Subject: Enclosed laser engravers for school workshops

We buy equipment for secondary schools by open tender. Their technology rooms need an enclosed desktop laser engraver, and we expect to order about 3,000 a year. We are looking for a middle-priced machine. Bids are also judged on upkeep: a school technician must be able to change wearing parts with hand tools.

The laser must give 20 W of light and its head must move at 400 mm/s. Pupils will mark and cut wood, leather and card up to 25 mm thick, anywhere within a 350 mm square. The material lies on honeycomb trays that the schools already own, 400 x 400 x 22 mm. A second pass must fall within 0.1 mm of the first.

The benches are 900 mm deep, with flat, steel-faced tops. Each machine gets a place 700 mm wide, under a shelf 800 mm above the bench, and must open fully there. One teacher carries it from the store room, so it may weigh 15 kg at most.

Each place has a 24 V, 120 W adapter with a 5.5 x 2.5 mm plug, a 100 mm extraction hose, and air at 0.3 bar in a 6 mm tube. Smoke must leave by the hose and not reach the room. Jobs arrive by USB-C or on a microSD card.

Pupils of twelve will stand round the machine and watch it work without goggles. When closed it must therefore be a Class 1 laser product to IEC 60825-1. The beam must go out before a hand can get in. The cover must stay up by itself when fully opened. The teacher must be able to take something away that leaves both laser and motion dead.

Please send us your proposal.

---

**What the brief comes down to**

Heights count from the bench. Material on a tray reaches 22 + 25 = 47 mm, so everything that crosses it must pass higher. To turn round from 400 mm/s within 10 mm the head needs 0.4² / (2 x 0.01) = 8 m/s². The travel must therefore be at least 350 + 2 x 10 = 370 mm.

**1. A blue diode laser**

A CO2 tube turns roughly a tenth of its power into light, so 20 W would need about 200 W and a high-voltage supply. A four-diode engine at 450 nm takes 18 V x 3.8 A = 68 W. The supply then carries 91 W for laser and motors (3.8 A), 7 W for the exhaust fan, 9 W for lights and 5 W for logic: 112 W of 120.

**2. The work lies still and the laser moves**

A moving bed would sweep 400 + 350 = 750 mm. With front and rear beams (56 and 20) and the fan and duct behind (101), that is 927 mm on a 900 mm bench. A gantry over a still tray needs a frame only 632 mm deep. It travels 397 mm in Y and 418 mm in X.

**3. No floor**

The frame stands on 27 mm feet and is set down over the tray. A floor at that height would lift the tray's top to 49 mm. The carriage's lowest wheel passes at 58.7 mm, which would leave under 10 mm for material. Without a floor there are 36 mm above the tray. The steel-faced bench becomes the bottom of the enclosure.

The 27 mm gap would let out light, so four strips of open-cell foam, 10 mm thick, close it in one ring inside the feet. Under the front and rear beams and the chain tray they are cut 2 mm too high and are pressed by the machine's weight; elsewhere they lap the side beam's wall. Air for the exhaust fan enters through them.

**4. An orange hood whose roof opens in front**

- *Material.* A 1 mm steel hood has about 0.88 m² and weighs 6.9 kg, against 4.2 kg in 4 mm polycarbonate. Steel would bring the machine to nearly 16 kg and hide the work. Acrylic would be cheaper and could be laser-cut, but it can burn. The sheets are therefore flame-retardant polycarbonate, ordered with an optical density of 4 at 450 nm, which has to be proved. If a matt spot throws back 10 W, a 7 mm pupil at 200 mm would take about 3 mW; the panel leaves 0.3 µW, against a Class 1 limit of 39 µW.
- *Opening.* A full-depth lid hinged at the rear would rise to about 930 mm and hit the shelf. The hinge line therefore lies 388 mm from the front. Opened to 85 degrees, the lid reaches 687 mm.
- *Balance.* The lid's weight gives about 6 N m when shut. Two 25 N gas springs on a 65 mm lever give 3.2, and hinge friction 0.8. So 2 N m are left to pull it shut, and it should stay up from about 70 degrees.
- *Interlock.* A magnet in the lid holds two Hall switches on. Each controls its own transistor in the laser's supply, and the lower one should let go when the lid has risen 3 to 4.3 mm. A USB-A key closes the supply of laser and motors; the teacher pockets it.

**5. Guides hidden in the side beams**

Profiled rails on top of the beams would cost more and lie in the smoke. Each side beam is instead a hollow extrusion with two hardened 6 mm rods bedded in epoxy, and an 8 mm slot for the gantry's arm. Grooved wheels on 625 bearings run between the rods.

The laser axis stands 51 mm ahead of the X beam and 57.5 mm ahead of the front wheels' axles. The 0.7 kg module would tip the gantry forward, so a third wheel at each end runs under an upper rod. An eccentric sets its play. The right lower wheels guide; the others float at least 0.5 mm each way, so small errors in the beams' spacing don't jam them.

The X beam is 55 x 22 mm. Its top and bottom skins alone have about 19,000 mm⁴, so 9 N in the middle of the 578 mm between the rods bends it about 0.03 mm.

**6. Belts and motors**

A 16-tooth GT2 pulley moves 32 mm a turn: 0.01 mm per microstep at 3,200 a turn, and 750 rpm at full speed.

| Axis | Moving mass, estimated | Force needed | Motor at standstill | At speed, about 60% |
|---|---|---|---|---|
| Y | 2.2 kg | 18 N | 0.45 N m / 5.09 mm = 88 N | 55 N |
| X | 0.9 kg | 7 N | 0.28 N m / 5.09 mm = 55 N | 35 N |

One Y motor drives both belts, so the sides can't lose step with each other. Its 5 mm cross shaft is 527 mm long. Half the Y force winds it up by 0.026 mm at the belt, and its whirling speed is above 2,000 rpm.

**7. Focus by hand**

A motor would add mass and leads to the head, and thickness changes only between jobs. The module slides 62 mm in a dovetail, which puts the nozzle 10 to 72 mm above the bench. A quarter turn of a lever frees it, and it lifts out for cleaning.

**8. Leads, hose and boards**

A drag chain 20 mm wide inside carries 15 mm of leads and air hose along the right beam. The main board lies in the front beam behind its sockets, and comes out on its own posts. A flame sensor under the module's deck watches the cut.

**Making 3,000 a year**

- *Extruded 6063:* beams, end plates, carriage, module housing, hood profiles. Dies are cheap at this volume and put rod seats, screw ports and panel slots into the section. The pieces are then sawn, drilled and milled.
- *Milled from sheet:* the hood's flat polycarbonate panels and its ribs. Holes far from the middle are slots along the aluminium bars, because the polycarbonate grows more.
- *Laser-cut:* 5052 aluminium motor plate and module deck; the sensor board's small acrylic cover.
- *Moulded:* port plate, cap, fan shroud and duct in ABS; the module's shield in tinted PC.
- *Turned:* feet, nozzle, eccentrics.
- *Die-cut:* foam seals and skirts.
- *Bought:* laser engine, motors, belts, wheels, bearings, hinges, gas springs, fans, chain.

**Assembly and service**

1. Fit the cross shaft to the front beam and the Y motor to the left beam; lay the rods in both side beams and screw these on.
2. Build the gantry and roll it in from the rear.
3. Fit idlers and belts, and close the frame with the rear beam.
4. Fit chain, leads, main board, feet and skirts.
5. Drop in the module.
6. Fasten the hood with six tabs.

For service, the Y belts' clamps and the gantry's eccentrics are reached through slots in the side beams' floors. For new gantry wheels the hood and the rear beam come off, the belts, idlers, rear stops and the drag chain with its leads and hose are freed, and the gantry rolls out.

**Check against the brief**

- 20 W of light: met by the engine's rating, but not shown for long jobs: whether two finned sinks and a 40 mm fan carry off 68 - 20 = 48 W in the hood's warm air, below the 68 °C cut-out, has to be worked out.
- 400 mm/s: met by calculation, with three times the force needed on Y.
- 350 mm square: met, 397 x 418 mm of travel.
- 25 mm material on the tray: room met, 36 mm, with the tray in the middle. How thick a piece 20 W can cut through is to be tested. The X motor hangs down to 46 mm and passes 20 mm to the right of it, so tray and frame both get marks on the bench, drawn once with a paint marker and a card template from the box. A 20 W diode engine usually cuts about 10 mm of softwood, so cutting through 25 mm is missed, and twice the light would take 2 x 68 = 136 W. Will the buyer accept that the thickest pieces are only marked?
- Second pass within 0.1 mm: to be tested. There is no encoder, and the X beam's twist is not worked out.
- Bench 900 mm: met, 746 mm from handle to duct, and 787 mm while the lid swings up. The hose must bend within the remaining 113 mm, which takes a tight elbow.
- Place 700 mm: met, 617 mm. The spare 83 mm belongs on the right, where the plugs are.
- Shelf 800 mm: met, 687 mm.
- 15 kg: about 13 kg estimated, to be weighed.
- 24 V, 120 W: 112 W by calculation, to be measured, since only 8 W are spare.
- Hose, air tube, plug, USB-C and card: met by a 100 mm duct, a 6 mm push-in fitting and sockets for 5.5 x 2.5 mm, USB-C and microSD.
- Class 1: missed, because the machine must never run on an open or uneven table, and nothing yet prevents it. An inductive switch at each corner of the frame, outside the foam, must therefore keep the laser's supply off unless steel lies close below. Its range, its leads to the main board and its place in the laser's supply have to be worked out; how small a lift it must catch, and how deep a hollow between the corners may be, has to be tested with the foam. The camera hole's cover is only taped on and the hose only pushed on; both would let light out if pulled off, so they need screws and a clamp. The density of the foam and of the hood's sheets, and mirror-like reflections from bare steel, are still to be measured.
- Smoke: to be tested, since foam and hose both throttle the fan.
- Beam out before a hand gets in: to be tested at the lid switches' limits. Under the frame it is missed: a small hand can push in the soft foam unnoticed through the 27 mm gap, so a stiff perforated strip must back it.
- Cover stays up: to be tested. Below about 70 degrees it sinks shut.
- Teacher's key: met: pulled out, it cuts the 24 V rail that feeds both laser and motors.
- Hand tools: met for belts and wheels. The guide rods are bonded, so a worn rod means a new beam. Side beams and X beam are therefore stocked as spares with their rods bedded in, ready to screw on. The laser engine and its fan are soldered to the driver board, so whole modules must be stocked too.
- Middle price: not costed.

Two trade-offs remain. The skirts carry part of the machine's weight, which costs the feet some grip. They must still hold against the gantry's 18 N, or second passes shift, so the foam's push has to be worked out. The hood's polycarbonate has to be milled instead of laser-cut, scratches sooner than acrylic and costs more. It resists flames, but the work on the tray can still burn, so the flame sensor doesn't replace a teacher in the room.

The model that follows doesn't have the switches at the corners, the strip behind the foam, the camera cover's screws or the hose clamp, and can't be released before they are in.

design.py (build123d, millimetres) builds the pieces and their assembly, and ends with product, the parts list, where each made piece names the folder of its shop programs. Its other words: bodies: what moves as one, the first standing still; joins: how the copies of a body hold; joints: a tree, each at 0 in the pose drawn; stops: copies that meet at the end of a range; loops: pins that close a linkage; couples: gears, screws, belts and cables; cables: drawn only; order: each copy with the way it comes from, and how far; show: about six seconds of the product at work; slings: cloth or cord fast to two bodies; bends: pressed aside as the other moves; yearly: how many are made in a year; spec: the ratings, loads, sizes and flows of such a product; drives: what moves each axis; tools: tool points with their payload. Part 1 of 4:

FILE: design.py
"""An enclosed desktop engraver with a 20 W diode laser."""
from collections import namedtuple
from functools import cache
from math import asin, cos, degrees, hypot, pi, radians, sin, tan

from build123d import *


# ---------------------------------------------------------------- frame
# Heights count from the table, y from the front face, and u inward from the outer face of a side beam.
HALF, DEPTH = 304, 632
FRAME_LO, FRAME_HI = 27, 92
WALL = 2.5
FLOOR, CEILING = FRAME_LO + WALL, FRAME_HI - WALL
SIDES = (-1, 1)
EDGE_BREAK = 0.3                            # milled on the open cut edges of side and rear beams, hinge bars and lid edge, and drawn square
FRONT_W, FRONT_SOLE = 56, 46
STEP_Y, STEP_Z = 6, 42                      # the light strip shines from this step
FRONT_PORTS = [(52, 86), (7, 61), (21, 32.5)]
REAR_W, REAR_LIP = 20, 10
SIDE_W, INNER_WALL = 28, 2
SLOT_LO, SLOT_HI = 74, 82                   # the gantry reaches through this slot
WINDOW_Y, WINDOW_LO, WINDOW_R = 100, 35, 4.5
SIDE_PORTS = [(6, 34), (22.5, 86)]
TOP_SCREW_Y = DEPTH - REAR_W / 2
FOOT_D, PAD_H, FOOT_STUD, FOOT_Y = 24, 2, 6.5, (56, 578)
# Foam skirts close the gap under the frame all round, inside the feet: they stop stray light, and the exhaust fan draws its air in through them
SKIRT_FOAM_T, SKIRT_PRESS = 10, 2           # drawn as cut, so much higher and longer than their room
SKIRT_X, SKIRT_Y = HALF - SIDE_W, (38, DEPTH - REAR_LIP)    # on the side beams' inner walls, ahead of the board posts' screws, and under the rear lip
BUTTON_X, LAMP_X, BUTTON_Z, BUTTON_D = 255, 225, 75, 16
STRIP_L = 532
STRIP_HOLE, BUSH_D = (245, 4.4), 3          # in the step, above the strip
PORT_L, PORT_LO, PORT_HI = 81, 66, 80
PORT_Z = (PORT_LO + PORT_HI) / 2
ROCKER_Y, CARD_Y, USB_C_Y, JACK_Y, USB_A_Y = 14, 34.5, 45.5, 55, 70.5
FAN_JACK = (30, 52)
FAN_LEAD_HOLE, GROMMET_D = (620, 34), 6
HOSE_D, AIR_INLET = 6, (6, 44)              # the air hose runs from a fitting in the rear beam through the right beam
HOSE_LIP_U, HOSE_LIP_Z, HOSE_LIP_R = (8.8, 10.1), 42, 6     # keeps it off the wheels

# ---------------------------------------------------------------- guides and belts
ROD_D, ROD_SEAT, ROD_SUNK = 6, 6.2, 0.7     # bedded in epoxy in open seats; a gauge bar holds each pair in place and parallel while it sets
WHEEL_D, WHEEL_W, WHEEL_ROOT, WHEEL_BASE = 24, 9, 10, 42
PRELOAD = 0.04                              # the eccentrics press the wheels so far onto their rods
WHEEL_LIFT = WHEEL_ROOT + ROD_D / 2 - PRELOAD
BEARING_625, BEARING_685 = (5, 16, 5, 8.5, 8.51), (5, 11, 5, 6.9, 6.91)      # bore, outside, width, and where the rings meet
SPACER_D, SPACER_L, THROW = 8, 4.5, 0.4     # 2.5 of each eccentric's hexagon stands clear of its wheel, for a thin spanner
FLOAT = 0.5                                 # the two lower right wheels guide the gantry; the other four can slide so far each way on their axles
WHEEL_OUT = SPACER_L + BEARING_625[2] / 2
TEETH, BELT_PITCH, BELT_W, BELT_T, TOOTH_H = 16, 2, 6, 0.63, 0.75      # GT2
PITCH_R = TEETH * BELT_PITCH / 2 / pi
PULLEY_R = round(PITCH_R - 0.254, 2)
BELT_R = PULLEY_R + BELT_T
PULLEY_D, PULLEY_SET, IDLER_HUB = 13, 7, 8.5
SHIM_D, SHIM_T = 6, 0.25        # DIN 988: hardened rings seat each idler's hub across the beam's slot
IDLER_STACK = IDLER_HUB + 2 * SHIM_T
NEMA, NEMA_HOLES, NEMA_PILOT, SHAFT_D, SHAFT_FLAT = 42.3, 31, 22, 5, 2      # NEMA 17
BLOCK, BLOCK_L, DRAW_OFF, IDLER_SLOT = 10, 14, 5.5, 6
ANCHOR_L, ANCHOR_T, KEEPER_OFF, KEEPER_PITCH = 16, 3, 7.5, 7
KEEPER_GAP, KEEPER_T, KEEPER_GROOVE = 0.5, 2.5, 1.5

# Y axis
Y_ROD_U, Y_ROD_Z, Y_ROD_FROM, Y_ROD_L = 15, (37, 83), 120, 490
Y_SHAFT_Y, Y_SHAFT_Z, Y_BELT_U, Y_IDLER_Y = 35, 57.5, 7, 616
Y_MOTOR_L, Y_MOTOR_SPACER, Y_MOTOR_TAIL = 40, 19, 15
Y_MOTOR_X = -HALF + WALL + Y_MOTOR_SPACER
COUPLING_X, COUPLING_D, COUPLING_L = Y_MOTOR_X + Y_MOTOR_L + Y_MOTOR_TAIL + 0.5, 18, 24
CROSS_FROM, CROSS_L, CROSS_FLAT = COUPLING_X + 0.5, 527, 12
PILLOW_X, PILLOW_T, PILLOW_W, PILLOW_H, PILLOW_HOLES = 278, 8, 20, 35.5, 10
GANTRY_Y, Y_ENDS = 286, (138, 535)          # the front face of the X beam
Y_STOP_U, Y_STOP_D = 23, 5                  # set screws, flush with the top
Y_SWITCH = (132, 63)
SPANNER_U, SPANNER_SLOT = 21.5, (50, 4)     # in the side beams' floor, under the eccentrics
DRIVER_SLOT_W = 6                           # in that floor too, under the belt keepers when the gantry is at its front stop
TRAY_FROM, TRAY_L, TRAY_Z, TRAY_W, TRAY_H, TRAY_T, TRAY_FLOOR = 92, 514, 29, 30, 13, 2, 3
TRAY_SCREWS, TRAY_SCREW_Z = range(115, 576, 115), 36.5
CHAIN_X, CHAIN_W, CHAIN_H, CHAIN_R, CHAIN_PITCH, CHAIN_LINKS, CHAIN_FROM = 259, 25, 12, 18, 15, 37, 105
CHAIN_SCREW_X = CHAIN_X + 5                 # beside the hose
CHAIN_Z = TRAY_Z + TRAY_FLOOR + CHAIN_H / 2

# ---------------------------------------------------------------- gantry: v counts back from the X beam's front face
BEAM_HALF, BEAM_W, BEAM_LO, BEAM_HI = 271, 55, 83, 105
X_ROD_V, X_ROD_Z = 5, (BEAM_LO + ROD_SUNK, BEAM_HI - ROD_SUNK)
BEAM_PORTS = [(12, 99), (50, 99)]
BEAM_SOLE, BEAM_OPEN = 3, (19, 46)
END_T, END_WEB, WHEEL_PLATE_T, WHEEL_PLATE_LO = 4, (76, 80), 3, 39
WHEEL_PLATE_U = Y_ROD_U + WHEEL_OUT
Y_WHEELS = [(BEAM_W / 2 + k * WHEEL_BASE / 2, Y_ROD_Z[0] + WHEEL_LIFT) for k in SIDES]
Y_TOP_WHEEL = (BEAM_W / 2, Y_ROD_Z[1] - WHEEL_LIFT)
Y_ANCHOR_L, Y_ANCHOR_V, Y_ANCHOR_Z = 68, -20, 70        # reaches forward, to bring the belt keeper into the side beam's window
Y_ANCHOR_FOOT_V, Y_KEEPER_V = 7, -46
X_MOTOR_X, X_IDLER_X, X_BELT_V, X_MOTOR_L = 241, -260, 33, 34
X_BELT_Z = BEAM_HI - WALL - BLOCK - IDLER_STACK / 2
MOTOR_PLATE_T, MOTOR_PLATE_X, MOTOR_PLATE_HALF = 3, (-30, 29), 22       # its front edge clears the carriage's lower wheel by 1.5
MOTOR_PLATE_SCREWS = [(x, v) for x in (X_MOTOR_X - 25, X_MOTOR_X + 25) for v in (15, 50)]
CHAIN_END_V, CHAIN_SCREW_V = 68, 62
X_SWITCH = (201, 38)
SWITCH_HOLES = 9.5
BEAM_CLIPS, BEAM_CLIP_Z, LOOP_X = (30, 125, 185), 89, -77
HOSE_CLIPS, HOSE_CLIP_Z, FRONT_CLIPS, FRONT_CLIP_Z = (-35, 75, 165), 99, (-170, 20), 78
HEAD_X, X_END = 8, 209
X_ANCHOR_X, X_ANCHOR_Z, X_BRIDGE = -23, 67, (74, 77)
BUFFER_D, BUFFER_V = 8, 15
BUFFER_X = [X_ANCHOR_X + k * (X_END + ANCHOR_L / 2 + BUFFER_D / 2) for k in SIDES]

# ---------------------------------------------------------------- carriage: x counts from the laser axis
PLATE_T, PLATE_HALF, PLATE_LO, PLATE_HI, PLATE_NOTCH, PLATE_R, PLATE_TAPER = 8, 33, 60, 128, 123, 3.5, 20
PLATE_BACK = X_ROD_V - WHEEL_OUT
PLATE_FACE = PLATE_BACK - PLATE_T
X_WHEELS = [(k * WHEEL_BASE / 2, X_ROD_Z[1] + WHEEL_LIFT) for k in SIDES]
X_LOW_WHEEL = (0, X_ROD_Z[0] - WHEEL_LIFT)
DOVE_NECK, DOVE_T, DOVE_LAND, DOVE_ANGLE, DOVE_L = 24, 6, 0.8, 60, 93
DOVE_LEAD, DOVE_BACK_LEAD, JAW_LEAD = (3.5, 5), 1.5, 2      # lead-ins on the dovetail's lower end and on both jaws
LOCK_X, LOCK_Z, JAW_L, JAW_OUT, JAW_GAP, LUG_X, LUG_HALF = 37, 105, 24, 46, 0.5, 48.5, 12
JAW_HEEL, JAW_LIFT, JAW_BITE = 2.5, 0.6, 0.03               # drawn tight: all play is taken up, and the wave washer under the jaw is pressed
LEVER_L, LEVER_TIP_D = 24, 6

# ---------------------------------------------------------------- laser module: from the laser axis and the skirt's lower edge
MODULE_Z, FOCUS = 98, (-62, 0)              # at its lowest the nozzle stands 10 above the table
MODULE_HALF, RIDGE, CHEEK, BACK, MODULE_WALL, BACK_WALL = 30, -30, -23, 35, 2, 3
LASER_V = PLATE_FACE - DOVE_T - BACK
SKIRT_H, DECK_T, HOUSING_H, CAP_T, CAP_APRON = 27, 2, 76, 3, 11
APRON_WALL = 2.2                            # its root is rounded inside with half of this
DECK_TOP = SKIRT_H + DECK_T
CAP_Z = DECK_TOP + HOUSING_H
MODULE_PORTS = [(kx * 23, ky * 17) for kx in SIDES for ky in SIDES]
DOVE_SCREWS, DOVE_EDGE_SCREWS = [(k * 16, z) for z in (12, 52) for k in SIDES], [(k * 22, 58) for k in SIDES]
DOVE_STOP_Z = PLATE_NOTCH - MODULE_Z - FOCUS[0] + 2.75      # the stop screw's head lands in the carriage's notch
EYE_AT, EYE_W, EYE_OUT, EYE_BORE = (-34.5, -8), 13, 10, 6.5     # on the cap, for the air hose
CAP_HOLE, CAP_HOLE_D = (-19, 31), 2
ENGINE_W, ENGINE_D, ENGINE_H, ENGINE_SCREW, BARREL_D = 20, 34, 54, 13, 16
SINK_H, SINK_FINS, SINK_PITCH, SINK_OUT = ENGINE_H, 9, 2.75, 27
FIN_ROOT, FIN_TIP = 1.2, 0.85
SHROUD_H, SHROUD_WALL, SHROUD_CORE, SHROUD_WING, VENT_X = 10, 1.6, (19.8, 20.2), (27.6, 13.9), 19.5
SHROUD_R, SHROUD_POST_R = SHROUD_WALL / 2, 3                                # in its inside corners, and round its screw posts
SMALL_FAN, SMALL_FAN_T, SMALL_FAN_HOLES = 40, 10, 32
FAN_CORNERS = [(kx * SMALL_FAN_HOLES / 2, ky * SMALL_FAN_HOLES / 2) for kx in SIDES for ky in SIDES]
DRIVER_W, DRIVER_H, DRIVER_Z, DRIVER_GAP, DRIVER_HOLES = 50, 66, 36, 5, (5, 41)
DRIVER_Y = ENGINE_D / 2 + DRIVER_GAP
SOCKET_Y, SOCKET_TOP = 27, 103
NOZZLE_D, NOZZLE_TOP, NOZZLE_CONE, NOZZLE_TIP, NOZZLE_TIP_D, AIR_Z, ELBOW_X = 20, 6, -18, -26, 5, -11, -42
NOZZLE_THREAD, NOZZLE_BORES = (14, 1, 9.5), [(13, 11.5), (8, 23), (2.5, 32)]
LOCK_NUT_AF, LOCK_NUT_H, NOZZLE_SPARE = 17, 3, 1.5      # the nozzle is turned until its port faces left, and locked there
SHIELD_H, SHIELD_IN, SHIELD_WALL, SHIELD_NOTCH = 28, 2, 1.8, 11
EAR_D, SLEEVE_D, SLEEVE_FLANGE = 8, 4.2, (6, 0.5)       # the module's screws bear on brass sleeves in the shield's ears
FLAME_X, FLAME_Y, FLAME_DROP, FLAME_TILT = 10, 27.5, 15, 32     # the flame sensor hangs under the deck and looks at the cut

# ---------------------------------------------------------------- boards
PCB_T = 1.6
MAIN_Z, MAIN_POST = FLOOR + 38, 38
MAIN_OUTLINE = [(100, 6), (212, 6), (212, 27), (300, 27), (300, 80), (277, 80), (277, 55), (100, 55)]
MAIN_POSTS, MAIN_PROP = [(x, 42) for x in range(105, 271, 55)], (281, 68)       # all behind the cross shaft: the board comes out on its posts
# the middle of each header's mouth: those on an edge face outward, the others hang under the board's open rear edge
EDGE_HEADERS = {"y motor": (100, 28), "lamp": (212, 13), "strip": (212, 21.5), "button": (BUTTON_X, 27), "rocker": (279, 27), "laser": (250, 55), "gantry": (267.5, 55)}
UNDER_HEADERS = {"hood": (215.5, 51), "y switch": (228, 51), "fan": (236.5, 51)}
CONTROLLER_AT, COAX_OFF, COAX_LANE = (160, 19), (-6, -7), 51.5      # the controller module, and its U.FL socket from its middle
AERIAL_AT, AERIAL_L, AERIAL_W, AERIAL_H = (45, 38), 30, 12, 4       # on the front beam's floor, at its open rear
HOOD_HEADER, LIGHT_HEADER = (-26, 0), (6, 12.5)     # on the sensor board
DIODE_PADS, COOLER_PADS, THERMISTOR_PADS, FLAME_PADS = (5, 18), (-6, 50), (-7, 34), (FLAME_X, 6)      # on the driver board
SENSOR_Y, SENSOR_Z, SENSOR_L, SENSOR_H, SENSOR_POST = 41, 106.5, 52, 25, 10
SENSOR_HOLES, SENSOR_NOTCH = [(kx * 20, ky * 9) for kx in SIDES for ky in SIDES], (6, 8)
HALL_SWITCHES = [(23.8, k * 2) for k in SIDES]      # at the sensor board's front edge

# ---------------------------------------------------------------- hood
TOP, PANEL, INSET, LIP, GRIP, LEG = 293, 4, 2, 1.8, 4, 21
SEAT = INSET + PANEL                        # a panel's inner face lies on the profiles' tapped lip
PROFILE_T = SEAT + GRIP
WALL_FRONT = PROFILE_T + 0.3                # the side panels' front edge, clear of the lid's edge profile
SLOT_ROOT, PROFILE_CHAMFER, PROFILE_SCREW, PROFILE_PORT = 10, 8, 15, 6.6
ROOF_Z, LAND_Z, PANEL_X = TOP - SEAT, TOP - PROFILE_T, HALF - SEAT
POST_SCREWS = (FRAME_HI + 14, ROOF_Z - 14)
EDGE_SCREWS = (-276, -92, 92, 276)
SLIDE_FROM, PANEL_SLIDE = 100, 1.2          # further from the middle, holes in the polycarbonate are slots: 40 K move it 0.5 against the bars
HINGE_Y, HINGE_Z, HINGE_X, HINGE_L, HINGE_HOLES, HINGE_REACH, LID_OPEN = 388, 300, 171, 50, 37, 14, 85
BAR_W, BAR_GAP, BAR_WEB, BAR_SCREW = 20, 0.3, 2, 11
RIB_W, RIB_LO, RIB_END = 12, 275, DEPTH - LEG - 1
RIB_X, RIB_STEP = PANEL_X - RIB_W / 2, HINGE_Y + BAR_W + 1
RIB_STEP_R = 1.25                           # left by the cutter in the side panels' step; it clears the roof bar's rounded edge
REAR_RIB_HALF, REAR_RIB_Y = HALF - LEG - 1, DEPTH - SEAT - RIB_W / 2
ROOF_SCREW_Y = 518
LID_RIB_X, LID_RIB_W, LID_RIB_T, LID_RIB_Y = 272, 20, 8, (24, 366)
LID_FRONT_LO = FRAME_HI + 1
TOP_FOAM_T, FRONT_FOAM_T = 4.2, 4.5         # soft open-cell strips, 0.2 thicker than their gaps, so that they don't prop the lid
TAB_Y, TAB_W, TAB_T, TAB_ENDS, TAB_SCREWS, TAB_CHAMFER, TAB_SINK = (104, 324, 544), 16, 4.5, (74, 118), (85, 106), 3, 2.5
INSERT_D = 5
HANDLE_L, HANDLE_W, HANDLE_H, HANDLE_Z, HANDLE_SCREWS = 318, 15, 12, 118, (-140, 0, 140)
CAMERA_Y, CAMERA_D, CAMERA_HOLES, COVER_L, COVER_W, COVER_T = 288, 20, 44, 78, 34, 1.5
BALL_X, BALL_D, FIXED_BALL, LID_BALL = 268, 10, (355, 239), (190, 262)
PAD_T, PAD_W, PAD_TOP, STUD_CIRCLE, BRACKET_HOLES = 10, 32, 22, 20, 35
LIGHT_L, LIGHT, LIGHT_Y, LIGHT_CLIPS = 560, 10, 317, 524
HOOD_CLIPS = (140, 185, 230)
FAN_Z, FAN, FAN_T, FAN_HOLES, FAN_BORE, GUARD_WIRE = 183, 120, 38, 105, 116, 1.6
FAN_SCREWS = [(kx * FAN_HOLES / 2, ky * FAN_HOLES / 2) for kx in SIDES for ky in SIDES]
DUCT_D, DUCT_L, DUCT_CONE, DUCT_T, DUCT_WALL = 100, 65, 16, 3, 2        # takes a 100 mm hose
# With the lid shut the magnet gives the two Hall switches 16 and 22 mT, where they need 13 at most. The lower one lets go (9 mT, 6.7 at least) when
# the lid has risen by 3 (4.3 at most), and that slit looks along the front beam's top, not at the work
MAGNET_AT, MAGNET_D = (294, SENSOR_Z + 3), 10


def strut_length(lid):
    """From ball to ball, with the lid raised by so many degrees."""
    y, z, a = LID_BALL[0] - HINGE_Y, LID_BALL[1] - HINGE_Z, radians(lid)
    return hypot(HINGE_Y + y * cos(a) + z * sin(a) - FIXED_BALL[0], HINGE_Z - y * sin(a) + z * cos(a) - FIXED_BALL[1])


STRUT_SHUT, STRUT_STROKE = strut_length(0), strut_length(LID_OPEN) - strut_length(0)
STRUT_D, STRUT_ROD_D, STRUT_TUBE, STRUT_GUIDE = 15, 6, 148, 14

# ---------------------------------------------------------------- holes and plain features
X, Y, Z = Vector(1, 0, 0), Vector(0, 1, 0), Vector(0, 0, 1)
CUT = Mode.SUBTRACT
UPRIGHT = (Align.CENTER, Align.CENTER, Align.MIN)
PITCH = {2: 0.4, 2.5: 0.45, 3: 0.5, 4: 0.7, 5: 0.8, 6: 1}
CLEAR = {2: 2.4, 2.5: 2.9, 3: 3.4, 4: 4.5, 5: 5.5}
POINT = tan(radians(31))                    # of a 118 degree drill, per mm of radius
Bore = namedtuple("Bore", "kind at way d depth size")


def holes(kind, size, depth, way, points):
    """kind: plain or flat (size is the diameter); clear, sunk, tapped, blind or port (size is the screw's thread)."""
    return [Bore(kind, Vector(p), Vector(way), CLEAR[size] if kind in ("clear", "sunk") else size, depth, size) for p in points]


def pilot_depth(bore):
    return bore.depth + 2 * PITCH[bore.size]


def drill(bores):
    """Cuts a list of holes in the piece that is being built."""
    alike = {}
    for b in bores:
        alike.setdefault((b.kind, b.d, b.depth, b.size), []).append(b)
    for (kind, d, depth, size), same in alike.items():
        with Locations(*[Plane(b.at, z_dir=b.way) for b in same]):
            Cylinder(d / 2, depth, align=UPRIGHT, mode=CUT)
            if kind == "sunk":
                Cone(1.12 * size, d / 2, 1.12 * size - d / 2, align=UPRIGHT, mode=CUT)
            if kind == "blind":
                core = (size - PITCH[size]) / 2
                Cylinder(core, pilot_depth(same[0]), align=UPRIGHT, mode=CUT)
                with Locations((0, 0, pilot_depth(same[0]))):
                    Cone(core, 0, core * POINT, align=UPRIGHT, mode=CUT)


def span(x0, x1, y0, y1, mode=Mode.ADD):
    """A rectangle between these limits, in the sketch that is being drawn."""
    with Locations(((x0 + x1) / 2, (y0 + y1) / 2)):
        Rectangle(abs(x1 - x0), abs(y1 - y0), mode=mode)


def disc(x, y, d, mode=Mode.ADD):
    with Locations((x, y)):
        Circle(d / 2, mode=mode)


def outline(points, mode=Mode.ADD):
    turn = sum(a[0] * b[1] - b[0] * a[1] for a, b in zip(points, [*points[1:], points[0]]))
    Polygon(*(points if turn > 0 else points[::-1]), align=None, mode=mode)


def screw_port(x, y, size, opening):
    """An extruded screw channel at the tap's core size, slit toward the angle given."""
    core = size - PITCH[size]
    disc(x, y, core, CUT)
    with Locations(Location((x, y, 0), (0, 0, opening))):
        Rectangle(4.5, core / 2, align=(Align.MIN, Align.CENTER), mode=CUT)


def rod_seat(x, y, opening):
    """A round-bottomed groove for a guide rod, open upward (1) or downward (-1)."""
    disc(x, y, ROD_SEAT, CUT)
    span(x - ROD_SEAT / 2, x + ROD_SEAT / 2, y, y + opening * ROD_D, CUT)


def corners(sketch, points):
    return [v for v in sketch.vertices() if any(hypot(v.X - x, v.Y - y) < 0.01 for x, y in points)]


def quarters(*points):
    """The points, mirrored about both axes."""
    return [(kx * x, ky * y) for x, y in points for kx in SIDES for ky in SIDES]


def block(x0, x1, y0, y1, z0, z1, mode=Mode.ADD):
    with Locations(((x0 + x1) / 2, (y0 + y1) / 2, (z0 + z1) / 2)):
        Box(abs(x1 - x0), abs(y1 - y0), abs(z1 - z0), mode=mode)


def round_bar(d, start, end, mode=Mode.ADD):
    way = Vector(end) - Vector(start)
    with Locations(Plane(Vector(start), z_dir=way)):
        Cylinder(d / 2, way.length, align=UPRIGHT, mode=mode)


def turned(points, mode=Mode.ADD):
    """Revolves an outline of (radius, z) about z."""
    with BuildSketch(Plane.XZ) as half:
        outline(points)
    revolve(half.sketch.faces(), Axis.Z, mode=mode)


def hexagon(across, z0, z1, mode=Mode.ADD, on=Plane.XY):
    with BuildSketch(on.offset(z0)) as six:
        RegularPolygon(across / 2, 6, major_radius=False)
    extrude(six.sketch, z1 - z0, dir=on.z_dir, mode=mode)


# ================================================================ frame
@cache
def front_beam_section():
    with BuildSketch(Plane.YZ) as s:
        span(0, FRONT_W, CEILING, FRAME_HI)
        span(0, WALL, STEP_Z, FRAME_HI)
        span(0, STEP_Y + WALL, STEP_Z, STEP_Z + WALL)
        span(STEP_Y, STEP_Y + WALL, FRAME_LO, STEP_Z)
        span(STEP_Y, FRONT_SOLE, FRAME_LO, FLOOR)
        fillet(corners(s, [(0, FRAME_HI), (FRONT_W, FRAME_HI), (0, STEP_Z), (STEP_Y, FRAME_LO)]), 0.6)
        for (y, z), root, opening in zip(FRONT_PORTS, [(0, 4), (-5, 0), (0, -4)], (-90, 0, 90)):
            disc(y, z, 6.4)
            with Locations((y + root[0] / 2, z + root[1] / 2)):
                Rectangle(abs(root[0]) or 5, abs(root[1]) or 5)
            screw_port(y, z, 3, opening)
    return s.sketch


FRONT_HALF = HALF - WALL
PILLOW_SCREWS = [(PILLOW_X + PILLOW_T / 2, Y_SHAFT_Y + k * PILLOW_HOLES / 2) for k in SIDES]
FRONT_BEAM_HOLES = [
    *holes("plain", BUTTON_D, WALL, Y, [(BUTTON_X, 0, BUTTON_Z)]),
    *holes("plain", 3.1, WALL, Y, [(LAMP_X, 0, BUTTON_Z)]),
    *holes("plain", BUSH_D, WALL, Z, [(*STRIP_HOLE, STEP_Z)]),
    *holes("sunk", 3, WALL, Z, [(x, y, FRAME_LO) for x, y in MAIN_POSTS + PILLOW_SCREWS]),
    *[b for s in SIDES for b in holes("port", 3, 11, -s * X, [(s * FRONT_HALF, y, z) for y, z in FRONT_PORTS])]]


@cache
def make_front_beam():
    with BuildPart() as p:
        extrude(front_beam_section(), FRONT_HALF, both=True)
        drill(FRONT_BEAM_HOLES)
    return p.part


@cache
def rear_beam_section():
    with BuildSketch(Plane.YZ) as s:
        span(-WALL, 0, FRAME_LO, FRAME_HI)
        span(-REAR_W, 0, CEILING, FRAME_HI)
        span(-REAR_LIP, 0, FRAME_LO, FLOOR)
        fillet(corners(s, [(0, FRAME_HI), (0, FRAME_LO)]), 0.6)
    return s.sketch


Y_DRAW = (WALL + IDLER_STACK + BLOCK / 2, Y_SHAFT_Z + DRAW_OFF)
REAR_LIP_HALF = HALF - SIDE_W - 0.5
REAR_BEAM_HOLES = [
    *holes("sunk", 3, WALL, -Y, [(s * (HALF - u), 0, z) for s in SIDES for u, z in SIDE_PORTS]),
    *holes("clear", 3, WALL, -Y, [(s * (HALF - Y_DRAW[0]), 0, Y_DRAW[1]) for s in SIDES]),
    *holes("plain", 8.2, WALL, -Y, [(FAN_JACK[0], 0, FAN_JACK[1])]),
    *holes("tapped", 6, WALL, -Y, [(HALF - AIR_INLET[0], 0, AIR_INLET[1])]),
    *holes("sunk", 3, WALL, -Z, [(s * (HALF - Y_ROD_U), TOP_SCREW_Y - DEPTH, FRAME_HI) for s in SIDES])]


@cache
def make_rear_beam():
    with BuildPart() as p:
        extrude(rear_beam_section(), HALF, both=True)
        for s in SIDES:
            block(s * REAR_LIP_HALF, s * HALF, -REAR_LIP, -WALL, FRAME_LO, FLOOR, CUT)
        drill(REAR_BEAM_HOLES)
    return p.part


SIDE_L = DEPTH - WALL
INNER_U = SIDE_W - INNER_WALL


@cache
def side_beam_section(s):
    """A closed box as extruded; s is 1 on the right and -1 on the left."""
    with BuildSketch(Plane.XZ) as sk:
        span(0, -s * SIDE_W, FRAME_LO, FRAME_HI)
        fillet(sk.vertices(), 0.6)
        span(-s * WALL, -s * INNER_U, FLOOR, CEILING, CUT)
        span(-s * WALL, -s * (Y_ROD_U + 5), FLOOR, Y_ROD_Z[0] + ROD_SUNK)
        span(-s * (Y_ROD_U - 5), -s * INNER_U, Y_ROD_Z[1] - ROD_SUNK, CEILING)
        span(-s * WALL, -s * (WALL + 2), TAB_SCREWS[0] - 4, CEILING)
        span(-s * HOSE_LIP_U[0], -s * HOSE_LIP_U[1], Y_ROD_Z[0], HOSE_LIP_Z)
        for z, opening in zip(Y_ROD_Z, (1, -1)):
            rod_seat(-s * Y_ROD_U, z, opening)
        for (u, z), opening in zip(SIDE_PORTS, (90, -90)):
            screw_port(-s * u, z, 3, opening)
    return sk.sketch


Y_MOTOR_SCREWS = [(Y_SHAFT_Y + ky * NEMA_HOLES / 2, Y_SHAFT_Z + kz * NEMA_HOLES / 2) for ky in SIDES for kz in SIDES]
Y_STOPS = (Y_ENDS[0] - Y_STOP_D / 2, Y_ENDS[1] + BEAM_W + Y_STOP_D / 2)
Y_SWITCH_SCREWS = [(Y_SWITCH[0] - 2.5, Y_SWITCH[1] + k * SWITCH_HOLES / 2) for k in SIDES]


def side_beam_holes(s):
    inner, rod = -s * SIDE_W, -s * Y_ROD_U
    both = [*holes("sunk", 3, WALL, -s * X, [(0, y, z) for y, z in FRONT_PORTS]),
            *holes("tapped", 4, WALL + 2, -s * X, [(0, y, TAB_SCREWS[0]) for y in TAB_Y]),
            *holes("tapped", Y_STOP_D, FRAME_HI - SLOT_HI, -Z, [(-s * Y_STOP_U, y, FRAME_HI) for y in Y_STOPS]),
            *holes("tapped", 5, Y_ROD_Z[0] - FRAME_LO, Z, [(rod, y, FRAME_LO) for y in FOOT_Y]),
            *holes("tapped", 3, CEILING - Y_ROD_Z[1], -Z, [(rod, TOP_SCREW_Y, CEILING)]),
            *holes("port", 3, 11, -Y, [(-s * u, SIDE_L, z) for u, z in SIDE_PORTS])]
    if s < 0:
        return both + holes("clear", 3, WALL, X, [(0, y, z) for y, z in Y_MOTOR_SCREWS])
    return both + [*holes("tapped", 2, INNER_WALL, X, [(inner, y, TRAY_SCREW_Z) for y in TRAY_SCREWS]),
                   *holes("tapped", 2, INNER_WALL, X, [(inner, y, z) for y, z in Y_SWITCH_SCREWS]),
                   *holes("plain", GROMMET_D, INNER_WALL, X, [(inner, *FAN_LEAD_HOLE)]),
                   *holes("sunk", 3, WALL, Z, [(MAIN_PROP[0] - HALF, MAIN_PROP[1], FRAME_LO)])]


@cache
def floor_slots(s):
    """One for a driver to the belt keeper's screws, one for a spanner to the eccentric."""
    with BuildSketch(Plane.XY.offset(FRAME_LO)) as sk:
        with Locations((-s * (Y_BELT_U + KEEPER_OFF), Y_ENDS[0] + Y_KEEPER_V)):
            SlotCenterToCenter(KEEPER_PITCH, DRIVER_SLOT_W, rotation=90)
        with Locations((-s * SPANNER_U, GANTRY_Y + Y_TOP_WHEEL[0])):
            SlotCenterToCenter(*SPANNER_SLOT, rotation=90)
    return sk.sketch


LEDGE_Z = Y_ROD_Z[0] + ROD_SUNK


def side_beam(s):
    with BuildPart() as p:
        extrude(side_beam_section(s), SIDE_L, dir=Y)
        # at the front only the outer wall is left: it covers the front beam's end
        block(-s * WALL, -s * SIDE_W, 0, FRONT_SOLE, FRAME_LO, FRAME_HI, CUT)
        block(-s * WALL, -s * SIDE_W, 0, FRONT_W, SLOT_LO, FRAME_HI, CUT)
        # at the rear the top lies under the rear beam's flange
        block(0, -s * SIDE_W, DEPTH - REAR_W, SIDE_L, CEILING, FRAME_HI, CUT)
        with BuildSketch(Plane.YZ.offset(-s * SIDE_W)) as inner:
            span(0, SIDE_L, SLOT_LO, SLOT_HI)
            span(0, WINDOW_Y, WINDOW_LO, SLOT_HI)
            fillet(corners(inner, [(WINDOW_Y, WINDOW_LO)]), WINDOW_R)
        extrude(amount=s * INNER_WALL, mode=CUT)
        # behind the window the hose's lip is cut away
        with BuildSketch(Plane.YZ.offset(-s * HOSE_LIP_U[1])) as lip:
            span(0, WINDOW_Y, LEDGE_Z, SLOT_LO)
            fillet(corners(lip, [(WINDOW_Y, LEDGE_Z)]), HOSE_LIP_R)
        extrude(amount=s * (HOSE_LIP_U[1] - HOSE_LIP_U[0]), mode=CUT)
        extrude(floor_slots(s), LEDGE_Z - FRAME_LO, dir=Z, mode=CUT)
        with BuildSketch(Plane.YZ) as outer:
            span(0, STEP_Y, FRAME_LO, STEP_Z)
            fillet(corners(outer, [(STEP_Y, STEP_Z)]), 1.5)
            with Locations((Y_IDLER_Y, Y_SHAFT_Z)):
                SlotCenterToCenter(IDLER_SLOT, CLEAR[3])
            if s > 0:
                span(0, PORT_L, PORT_LO, PORT_HI)
                fillet(corners(outer, [(PORT_L, PORT_LO), (PORT_L, PORT_HI)]), 2)
        extrude(amount=-s * WALL, mode=CUT)
        drill(side_beam_holes(s))
    return p.part


@cache
def make_left_beam():
    return side_beam(-1)


@cache
def make_right_beam():
    return side_beam(1)


FOOT_H, FOOT_RELIEF = FRAME_LO - PAD_H, (3.8, 1.5)


@cache
def make_foot():
    r, neck = FOOT_D / 2, FOOT_RELIEF[0] / 2
    with BuildPart() as p:
        turned([(0, -FOOT_H), (r, -FOOT_H), (r, -0.5), (r - 0.5, 0), (neck, 0), (neck, FOOT_RELIEF[1]),
                (2.5, FOOT_RELIEF[1]), (2.5, FOOT_STUD - 0.5), (2, FOOT_STUD), (0, FOOT_STUD)])
    return p.part


END_SKIRT_H = FRAME_LO + SKIRT_PRESS


@cache
def make_end_skirt():
    with BuildPart() as p:
        with BuildSketch():
            span(-SKIRT_X, SKIRT_X, 0, END_SKIRT_H)
        extrude(amount=SKIRT_FOAM_T)
    return p.part


def side_skirt(tray):
    """x runs to the rear. It laps the side beam's inner wall up to the window's sill, and steps down under the front beam's sole and the chain tray."""
    front, rear = SKIRT_Y[0] - SKIRT_PRESS, SKIRT_Y[1] + SKIRT_PRESS
    with BuildPart() as p:
        with BuildSketch():
            span(front, rear, 0, WINDOW_LO)
            span(front, FRONT_SOLE, END_SKIRT_H, WINDOW_LO, CUT)
            if tray:
                span(TRAY_FROM, rear, TRAY_Z + SKIRT_PRESS, WINDOW_LO, CUT)
        extrude(amount=SKIRT_FOAM_T)
    return p.part


@cache
def make_left_skirt():
    return side_skirt(False)


@cache
def make_right_skirt():
    return side_skirt(True)


def guide_rod(length):
    with BuildPart() as p:
        Cylinder(ROD_D / 2, length, align=UPRIGHT)
    return p.part


@cache
def make_y_rod():
    return guide_rod(Y_ROD_L)


@cache
def make_x_rod():
    return guide_rod(2 * BEAM_HALF)


@cache
def make_cross_shaft():
    with BuildPart() as p:
        round_bar(SHAFT_D, (0, 0, 0), (CROSS_L, 0, 0))
        block(CROSS_L - CROSS_FLAT, CROSS_L, SHAFT_FLAT, SHAFT_D, -SHAFT_D, SHAFT_D, CUT)
    return p.part


PILLOW_AXIS, PILLOW_CLEAR, PILLOW_SEAT = Y_SHAFT_Z - FLOOR, 9, BEARING_685[1] - 0.01
PILLOW_HOLES_TAPPED = holes("blind", 3, 9, Y, [(k * PILLOW_HOLES / 2, -PILLOW_AXIS, -PILLOW_T / 2) for k in SIDES])


@cache
def make_bearing_block():
    with BuildPart() as p:
        block(-PILLOW_W / 2, PILLOW_W / 2, -PILLOW_AXIS, PILLOW_H - PILLOW_AXIS, -PILLOW_T, 0)
        seat, deep = PILLOW_SEAT / 2, BEARING_685[2]
        turned([(0, 0), (seat + 0.3, 0), (seat, -0.3), (seat, -deep), (PILLOW_CLEAR / 2, -deep), (PILLOW_CLEAR / 2, -PILLOW_T), (0, -PILLOW_T)], CUT)
        drill(PILLOW_HOLES_TAPPED)
    return p.part


BLOCK_FROM = DRAW_OFF / 2 - BLOCK_L / 2
TENSION_BLOCK_HOLES = holes("tapped", 3, BLOCK, -Z, [(0, 0, BLOCK)]) + holes("tapped", 3, BLOCK, -X, [(BLOCK / 2, DRAW_OFF, BLOCK / 2)])


@cache
def make_tension_block():
    with BuildPart() as p:
        block(-BLOCK / 2, BLOCK / 2, BLOCK_FROM, BLOCK_FROM + BLOCK_L, 0, BLOCK)
        drill(TENSION_BLOCK_HOLES)
    return p.part


@cache
def chain_tray_section():
    with BuildSketch(Plane.XZ) as s:
        span(-TRAY_W, 0, 0, TRAY_FLOOR)
        span(-TRAY_T, 0, 0, TRAY_H)
    return s.sketch


CHAIN_SCREW_Y = CHAIN_FROM - (CHAIN_END_V - CHAIN_SCREW_V)
CHAIN_TRAY_HOLES = [*holes("clear", 2, TRAY_T, -X, [(0, y - TRAY_FROM, TRAY_SCREW_Z - TRAY_Z) for y in TRAY_SCREWS]),
                    *holes("tapped", 3, TRAY_FLOOR, Z, [(CHAIN_SCREW_X - HALF + SIDE_W, CHAIN_SCREW_Y - TRAY_FROM, 0)])]


@cache
def make_chain_tray():
    with BuildPart() as p:
        extrude(chain_tray_section(), TRAY_L, dir=Y)
        drill(CHAIN_TRAY_HOLES)
    return p.part


MAIN_TOP = MAIN_Z + PCB_T
ROCKER_HOLE, PORT_PLAY = (15.2, 8.8), 0.1


@cache
def make_port_plate():
    """x runs to the rear and z outward from the wall's inner face. The openings take microSD, USB-C, a 5.5 plug and USB-A."""
    half = (PORT_HI - PORT_LO) / 2 - PORT_PLAY
    with BuildPart() as p:
        with BuildSketch() as face:
            span(0, PORT_L - PORT_PLAY, -half, half)
            fillet(face.vertices().group_by(Axis.X)[-1], 2)
            with Locations((ROCKER_Y, 0)):
                Rectangle(*ROCKER_HOLE, mode=CUT)
            with Locations((CARD_Y, 2)):
                RectangleRounded(14.2, 2.6, 0.5, mode=CUT)
            with Locations((USB_C_Y, 0.5)):
                SlotOverall(9.8, 3.9, rotation=90, mode=CUT)
            disc(JACK_Y, 0.5, 6.4, CUT)
            with Locations((USB_A_Y, 0)):
                RectangleRounded(13.6, 6.2, 0.5, mode=CUT)
        extrude(amount=WALL)
        for k in SIDES:
            block(4, USB_C_Y - 4, k * (half - 1.6), k * (half + 1.2), -1.2, 0)      # bonded behind the wall
    return p.part


@cache
def make_main_board():
    x0, y0 = MAIN_OUTLINE[0]
    with BuildPart() as p:
        with BuildSketch() as s:
            outline([(x - x0, y - y0) for x, y in MAIN_OUTLINE])
            fillet(s.vertices(), 1)
            for x, y in MAIN_POSTS:
                disc(x - x0, y - y0, 3.2, CUT)
        extrude(amount=PCB_T)
    return p.part


# ================================================================ gantry
@cache
def x_beam_section():
    with BuildSketch(Plane.YZ) as s:
        span(0, BEAM_W, BEAM_LO, BEAM_HI)
        fillet(s.vertices(), 0.6)
        span(2, BEAM_OPEN[0] - 2, BEAM_LO + BEAM_SOLE, BEAM_HI - WALL, CUT)
        span(BEAM_OPEN[0], BEAM_W - WALL, BEAM_LO + BEAM_SOLE, BEAM_HI - WALL, CUT)
        span(*BEAM_OPEN, BEAM_LO, BEAM_HI - WALL, CUT)
        for z, inward in zip(X_ROD_Z, (1, -1)):
            span(1, X_ROD_V + 5, z, z + inward * 5)
        (front, z), (rear, _) = BEAM_PORTS
        span(X_ROD_V, front + 3, z - 3, BEAM_HI - WALL)
        span(rear - 3, BEAM_W - WALL, z - 3, BEAM_HI - WALL)
        for z, opening in zip(X_ROD_Z, (-1, 1)):
            rod_seat(X_ROD_V, z, opening)
        for v, z in BEAM_PORTS:
            screw_port(v, z, 3, -90)
    return s.sketch


X_BEAM_HOLES = [
    *holes("tapped", 3, BEAM_SOLE, Z, [(x, v, BEAM_LO) for x, v in [*MOTOR_PLATE_SCREWS, *[(x, BUFFER_V) for x in BUFFER_X]]]),
    *[b for s in SIDES for b in holes("port", 3, 10, -s * X, [(s * BEAM_HALF, v, z) for v, z in BEAM_PORTS])]]


@cache
def make_x_beam():
    with BuildPart() as p:
        extrude(x_beam_section(), BEAM_HALF, both=True)
        with BuildSketch(Plane.XY.offset(BEAM_HI)):
            with Locations((X_IDLER_X, X_BELT_V)):
                SlotCenterToCenter(IDLER_SLOT, CLEAR[3])
        extrude(amount=-WALL, mode=CUT)
        drill(X_BEAM_HOLES)
    return p.part


WHEEL_FACE = HALF - WHEEL_PLATE_U - BEAM_HALF       # from the X beam's end out to the face that carries the wheels
X_DRAW = (X_BELT_V + DRAW_OFF, BEAM_HI - WALL - BLOCK / 2)
Y_ANCHOR_SCREWS = [(Y_ANCHOR_FOOT_V + k * KEEPER_PITCH / 2, Y_ANCHOR_Z) for k in SIDES]
WHEEL_BOSS = {-1: (SPACER_L - FLOAT, 4), 1: (SPACER_L, 5)}      # height and thread, on the left and on the right


@cache
def end_plate_section(s):
    with BuildSketch(Plane.XZ) as sk:
        span(0, s * END_T, END_WEB[0], BEAM_HI)
        span(0, s * WHEEL_FACE, *END_WEB)
        span(s * (WHEEL_FACE - WHEEL_PLATE_T), s * WHEEL_FACE, WHEEL_PLATE_LO, END_WEB[1])
        fillet(corners(sk, [(s * END_T, BEAM_HI), (0, END_WEB[0]), (s * WHEEL_FACE, END_WEB[1]), (s * END_T, END_WEB[1]),
                            (s * (WHEEL_FACE - WHEEL_PLATE_T), END_WEB[0])]), 0.6)
    return sk.sketch


def end_plate_holes(s):
    boss, size = WHEEL_BOSS[s]
    return [*holes("sunk", 3, END_T, -s * X, [(s * END_T, v, z) for v, z in BEAM_PORTS + [X_DRAW] * (s < 0)]),
            *holes("tapped", size, WHEEL_PLATE_T + boss, -s * X, [(s * (WHEEL_FACE + boss), v, z) for v, z in Y_WHEELS]),
            *holes("tapped", 3, WHEEL_PLATE_T, -s * X, [(s * WHEEL_FACE, v, z) for v, z in [Y_TOP_WHEEL, *Y_ANCHOR_SCREWS]])]


def end_plate(s):
    with BuildPart() as p:
        extrude(end_plate_section(s), BEAM_W, dir=Y)
        for v, z in Y_WHEELS:
            round_bar(SPACER_D, (s * WHEEL_FACE, v, z), (s * (WHEEL_FACE + WHEEL_BOSS[s][0]), v, z))
        drill(end_plate_holes(s))
    return p.part


@cache
def make_left_end_plate():
    return end_plate(-1)


@cache
def make_right_end_plate():
    return end_plate(1)


X_SWITCH_SCREWS = [(X_SWITCH[0] + 2.5, X_SWITCH[1] + k * SWITCH_HOLES / 2) for k in SIDES]
MOTOR_PLATE_HOLES = [
    *holes("sunk", 3, MOTOR_PLATE_T, -Z, [(kx * NEMA_HOLES / 2, ky * NEMA_HOLES / 2, MOTOR_PLATE_T) for kx in SIDES for ky in SIDES]),
    *holes("clear", 3, MOTOR_PLATE_T, -Z, [(x - X_MOTOR_X, v - X_BELT_V, MOTOR_PLATE_T) for x, v in [*MOTOR_PLATE_SCREWS, (CHAIN_SCREW_X, CHAIN_SCREW_V)]]),
    *holes("tapped", 2, MOTOR_PLATE_T, -Z, [(x - X_MOTOR_X, v - X_BELT_V, MOTOR_PLATE_T) for x, v in X_SWITCH_SCREWS])]


@cache
def make_motor_plate():
    """Carries the X motor, with one tongue for the home switch and one for the drag chain."""
    with BuildPart() as p:
        with BuildSketch() as s:
            span(*MOTOR_PLATE_X, -MOTOR_PLATE_HALF, MOTOR_PLATE_HALF)
            span(X_SWITCH[0] - 4 - X_MOTOR_X, 0, X_SWITCH[1] - 10 - X_BELT_V, X_SWITCH[1] + 10 - X_BELT_V)
            span(CHAIN_X - CHAIN_W / 2 - X_MOTOR_X, MOTOR_PLATE_X[1], 0, CHAIN_END_V - X_BELT_V)
            fillet(s.vertices(), 2)
            Circle(NEMA_PILOT / 2 + 0.15, mode=CUT)
        extrude(amount=MOTOR_PLATE_T)
        drill(MOTOR_PLATE_HOLES)
    return p.part


Y_BELT_OUT = WHEEL_PLATE_U - Y_BELT_U
Y_SHELF = Y_SHAFT_Z + BELT_R - Y_ANCHOR_Z


@cache
def y_anchor_section():
    """The shelf lies on the belt's upper run, and the keeper hangs under it."""
    with BuildSketch(Plane.XZ) as s:
        span(0, ANCHOR_T, Y_SHELF, SLOT_LO - Y_ANCHOR_Z)
        span(0, Y_BELT_OUT + BELT_W / 2 + 0.5, Y_SHELF, Y_SHELF + ANCHOR_T)
    return s.sketch


# both ends have both pairs of holes, so that one piece serves left and right
Y_ANCHOR_HOLES = [*holes("clear", 3, ANCHOR_T, X, [(0, s * (v - Y_ANCHOR_V), 0) for s in SIDES for v, _ in Y_ANCHOR_SCREWS]),
                  *holes("tapped", 3, ANCHOR_T, Z, [(Y_BELT_OUT - KEEPER_OFF, s * (Y_KEEPER_V - Y_ANCHOR_V) + k * KEEPER_PITCH / 2, Y_SHELF) for s in SIDES for k in SIDES])]


@cache
def make_y_anchor():
    with BuildPart() as p:
        extrude(y_anchor_section(), Y_ANCHOR_L / 2, both=True)
        drill(Y_ANCHOR_HOLES)
    return p.part


X_GRIP_V = X_BELT_V - BELT_R

@cache
def x_anchor_section():
    """Reaches from the carriage under the rail, and up to the belt's front run."""
    with BuildSketch(Plane.YZ) as s:
        span(PLATE_BACK, PLATE_BACK + ANCHOR_T, X_ANCHOR_Z - 4, X_BRIDGE[1])
        span(PLATE_BACK, X_GRIP_V, *X_BRIDGE)
        span(X_GRIP_V - ANCHOR_T, X_GRIP_V, X_BRIDGE[0], X_BELT_Z + BELT_W / 2 + 0.5)
        fillet(corners(s, [(PLATE_BACK + ANCHOR_T, X_BRIDGE[0]), (X_GRIP_V - ANCHOR_T, X_BRIDGE[1])]), 1)
    return s.sketch


X_ANCHOR_HOLES = [*holes("clear", 3, ANCHOR_T, Y, [(k * KEEPER_PITCH / 2, PLATE_BACK, X_ANCHOR_Z) for k in SIDES]),
                  *holes("tapped", 3, ANCHOR_T, -Y, [(k * KEEPER_PITCH / 2, X_GRIP_V, X_BELT_Z - KEEPER_OFF) for k in SIDES])]


@cache
def make_x_anchor():
    with BuildPart() as p:
        extrude(x_anchor_section(), ANCHOR_L / 2, both=True)
        drill(X_ANCHOR_HOLES)
    return p.part


KEEPER_TOP, KEEPER_NOSE = KEEPER_GAP + KEEPER_T, KEEPER_OFF + BELT_W / 2 + 0.5
KEEPER_TEETH = [(KEEPER_OFF - BELT_W / 2 + 0.3, BELT_PITCH * (k + 0.5) - ANCHOR_L / 2) for k in range(ANCHOR_L // BELT_PITCH)]


@cache
def belt_keeper_section():
    """Its heel stands on the anchor and its nose squeezes both ends of the belt."""
    with BuildSketch(Plane.XZ) as s:
        span(-3.5, KEEPER_NOSE, KEEPER_GAP, KEEPER_TOP)
        span(-3.5, KEEPER_OFF - BELT_W / 2 - 0.5, 0, KEEPER_TOP)
    return s.sketch


BELT_KEEPER_HOLES = holes("clear", 3, KEEPER_TOP, -Z, [(0, k * KEEPER_PITCH / 2, KEEPER_TOP) for k in SIDES])


@cache
def make_belt_keeper():
    """The grooves take four GT2 teeth of each end."""
    with BuildPart() as p:
        extrude(belt_keeper_section(), ANCHOR_L / 2, both=True)
        with BuildSketch(Plane.XY.offset(KEEPER_GAP)):
            with Locations(*[(x + BELT_W, y) for x, y in KEEPER_TEETH]):
                SlotCenterToCenter(2 * BELT_W, KEEPER_GROOVE)
        extrude(amount=TOOTH_H, mode=CUT)
        drill(BELT_KEEPER_HOLES)
    return p.part


ECCENTRIC_AF, ECCENTRIC_STEP, AXLE_D = 8, (7.5, 0.5), BEARING_625[0] - 0.02
Y_ECCENTRIC, X_ECCENTRIC = (SPACER_L - FLOAT, 10.5), (SPACER_L, 9.3)    # to the shoulder and over all: the Y wheels slide, the X wheel is clamped


def eccentric_holes(length):
    return holes("plain", 3.1, length, Z, [(-THROW, 0, 0)])


def eccentric(shoulder, length):
    """A spanner turns it about its screw, which stays tight: the 0.6 N m of friction are 30 times what the wheel's load can turn."""
    step, seat = ECCENTRIC_STEP[0] / 2, AXLE_D / 2
    with BuildPart() as p:
        hexagon(ECCENTRIC_AF, 0, shoulder - ECCENTRIC_STEP[1])
        turned([(0, 0), (step, 0), (step, shoulder), (seat, shoulder), (seat, length - 0.3), (seat - 0.3, length), (0, length)])
        drill(eccentric_holes(length))
    return p.part


@cache
def make_eccentric():
    return eccentric(*Y_ECCENTRIC)


@cache
def make_x_eccentric():
    return eccentric(*X_ECCENTRIC)


# ================================================================ carriage
def flank(rise):
    """Half the dovetail's width, so far behind the module's back."""
    return DOVE_NECK + rise / tan(radians(DOVE_ANGLE))


DOVE_HALF, JAW_FRONT = flank(DOVE_T - DOVE_LAND), PLATE_FACE - DOVE_T + JAW_GAP
CARRIAGE_EDGE = [(-PLATE_HALF, PLATE_LO + 3), (-PLATE_HALF + 3, PLATE_LO), (PLATE_HALF - PLATE_TAPER, PLATE_LO), (PLATE_HALF, PLATE_LO + PLATE_TAPER),
                 (PLATE_HALF, LOCK_Z - LUG_HALF - 4), (PLATE_HALF + 4, LOCK_Z - LUG_HALF), (LUG_X - 2, LOCK_Z - LUG_HALF), (LUG_X, LOCK_Z - LUG_HALF + 2),
                 (LUG_X, LOCK_Z + LUG_HALF - 2), (LUG_X - 2, LOCK_Z + LUG_HALF), (PLATE_HALF + 4, LOCK_Z + LUG_HALF), (PLATE_HALF, LOCK_Z + LUG_HALF + 4),
                 (PLATE_HALF, PLATE_HI - 3), (PLATE_HALF - 3, PLATE_HI), (13, PLATE_HI), (8, PLATE_NOTCH), (-8, PLATE_NOTCH), (-13, PLATE_HI),
                 (-PLATE_HALF + 3, PLATE_HI), (-PLATE_HALF, PLATE_HI - 3)]
CARRIAGE_HOLES = [*holes("tapped", 5, PLATE_T, -Y, [(x, PLATE_BACK, z) for x, z in [*X_WHEELS, (LOCK_X, LOCK_Z)]]),
                  *holes("tapped", 3, PLATE_T, -Y, [(X_LOW_WHEEL[0], PLATE_BACK, X_LOW_WHEEL[1])]),
                  *holes("blind", 3, 4.8, -Y, [(X_ANCHOR_X + k * KEEPER_PITCH / 2, PLATE_BACK, X_ANCHOR_Z) for k in SIDES])]


@cache
def carriage_section():
    """A plate with the dovetail's fixed jaw on the left, and a ledge for the loose jaw on the right."""
    with BuildSketch() as s:
        span(-PLATE_HALF, LUG_X, PLATE_FACE, PLATE_BACK)
        outline([(-PLATE_HALF, PLATE_FACE), (-PLATE_HALF, JAW_FRONT), (-flank(JAW_GAP + 0.6), JAW_FRONT),
                 (-flank(JAW_GAP + 0.6), JAW_FRONT + 0.6), (-flank(DOVE_T - 0.4), PLATE_FACE - 0.4), (-flank(DOVE_T - 0.4), PLATE_FACE)])
        span(JAW_OUT, LUG_X, PLATE_FACE - 3, PLATE_FACE)
    return s.sketch


@cache
def carriage_edge():
    with BuildSketch(Plane.XZ) as s:
        outline(CARRIAGE_EDGE)
        fillet(corners(s, [CARRIAGE_EDGE[k] for k in (4, 5, 10, 11, 15, 16)]), PLATE_R)
    return s.sketch


def jaw_lead_in(top):
    """Chamfers a jaw's upper front edge."""
    with BuildSketch(Plane.YZ) as corner:
        outline([(JAW_FRONT, top - JAW_LEAD), (JAW_FRONT + JAW_LEAD, top), (JAW_FRONT, top)])
    extrude(corner.sketch, LUG_X, both=True, mode=CUT)


@cache
def make_carriage():
    with BuildPart() as p:
        extrude(carriage_section(), PLATE_HI, dir=Z)
        extrude(carriage_edge(), -JAW_FRONT, dir=-Y, mode=Mode.INTERSECT)
        jaw_lead_in(PLATE_HI)
        drill(CARRIAGE_HOLES)
    return p.part


@cache
def jaw_section():
    """Rocks on its heel, so that the lever presses its bevel onto the dovetail: 0.6 N m give 250 N there, and hold over 200 N along it."""
    tip, heel = flank(JAW_GAP + 0.6) - JAW_BITE, JAW_OUT - JAW_HEEL
    with BuildSketch() as s:
        outline([(tip, JAW_FRONT), (JAW_OUT, JAW_FRONT), (JAW_OUT, PLATE_FACE), (heel, PLATE_FACE), (heel, PLATE_FACE - JAW_LIFT),
                 (flank(DOVE_T - JAW_LIFT) - JAW_BITE, PLATE_FACE - JAW_LIFT), (tip, JAW_FRONT + 0.6)])
    return s.sketch


JAW_HOLES = holes("clear", 5, DOVE_T - JAW_GAP - JAW_LIFT, Y, [(LOCK_X, JAW_FRONT, 0)])


@cache
def make_jaw():
    with BuildPart() as p:
        extrude(jaw_section(), JAW_L / 2, both=True)
        jaw_lead_in(JAW_L / 2)
        drill(JAW_HOLES)
    return p.part


# ================================================================ laser module
def prow(inset, rear):
    """The module's outline, drawn in by inset, with its back at rear."""
    slope = (CHEEK - RIDGE) / MODULE_HALF
    half, tip = MODULE_HALF - inset, RIDGE + inset * hypot(1, slope)
    return [(0, tip), (half, tip + half * slope), (half, rear), (-half, rear), (-half, tip + half * slope)]


@cache
def housing_section():
    with BuildSketch() as s:
        outline(prow(0, BACK))
        fillet(s.vertices(), 0.6)
        outline(prow(MODULE_WALL, BACK - BACK_WALL), CUT)
        for x, y in MODULE_PORTS:
            disc(x, y, 5.6)
            span(x, x / abs(x) * (MODULE_HALF - 1), y - 1.5, y + 1.5)
            screw_port(x, y, 2.5, 180 * (x > 0))
    return s.sketch


HOUSING_HOLES = [*holes("tapped", 3, BACK_WALL, -Y, [(x, BACK, z - DECK_TOP) for x, z in DOVE_SCREWS[2:]]),
                 *holes("tapped", 2.5, BACK_WALL, -Y, [(x, BACK, z - DECK_TOP) for x, z in DOVE_EDGE_SCREWS]),
                 *holes("port", 2.5, 7, -Z, [(x, y, HOUSING_H) for x, y in MODULE_PORTS]),
                 *holes("port", 2.5, 10, Z, [(x, y, 0) for x, y in MODULE_PORTS])]
SKIRT_HOLES = [*holes("tapped", 3, BACK_WALL, -Y, [(x, BACK, z) for x, z in DOVE_SCREWS[:2]]),
               *holes("clear", 2.5, SKIRT_H, -Z, [(x, y, SKIRT_H) for x, y in MODULE_PORTS])]


@cache
def make_module_housing():
    with BuildPart() as p:
        extrude(housing_section(), HOUSING_H, dir=Z)
        drill(HOUSING_HOLES)
    return p.part


@cache
def make_module_skirt():
    with BuildPart() as p:
        extrude(housing_section(), SKIRT_H, dir=Z)
        drill(SKIRT_HOLES)
    return p.part


DECK_HOLES = holes("tapped", 3, DECK_T, Z, [(FLAME_X, FLAME_Y, 0)])


@cache
def make_module_deck():
    """Carries the engine. It stands back from the walls, which leaves the groove round the module."""
    with BuildPart() as p:
        with BuildSketch() as s:
            outline(prow(1, BACK - 1))
            fillet(s.vertices(), 1)
            Circle(BARREL_D / 2 + 0.15, mode=CUT)
            with Locations(*[(k * VENT_X, 0) for k in SIDES]):
                RectangleRounded(13, 23, 2, mode=CUT)
            for x, y in MODULE_PORTS:
                disc(x, y, CLEAR[2.5], CUT)
            for x, y in FAN_CORNERS + [(0, k * ENGINE_SCREW) for k in SIDES]:
                disc(x, y, CLEAR[3], CUT)
            disc(-FLAME_X, FLAME_Y, GROMMET_D, CUT)
        extrude(amount=DECK_T)
        drill(DECK_HOLES)
    return p.part


@cache
def heat_sink_section():
    root, corner = ENGINE_W / 2, SMALL_FAN_HOLES / 2
    with BuildSketch() as s:
        span(root, root + 3, -corner - 2.8, corner + 2.8)
        for k in range(SINK_FINS):
            y = (k - (SINK_FINS - 1) / 2) * SINK_PITCH
            outline([(root + 3, y - FIN_ROOT / 2), (SINK_OUT, y - FIN_TIP / 2), (SINK_OUT, y + FIN_TIP / 2), (root + 3, y + FIN_ROOT / 2)])
        for k in SIDES:
            span(root, corner, k * (corner - 2.8), k * (corner + 2.8))
            disc(corner, k * corner, 5.6)
            screw_port(corner, k * corner, 3, 0)
    return s.sketch


HEAT_SINK_HOLES = [b for z, way in ((0, Z), (SINK_H, -Z)) for b in holes("port", 3, 8, way, [(x, y, z) for x, y in FAN_CORNERS[2:]])]


@cache
def make_heat_sink():
    with BuildPart() as p:
        extrude(heat_sink_section(), SINK_H, dir=Z)
        drill(HEAT_SINK_HOLES)
    return p.part
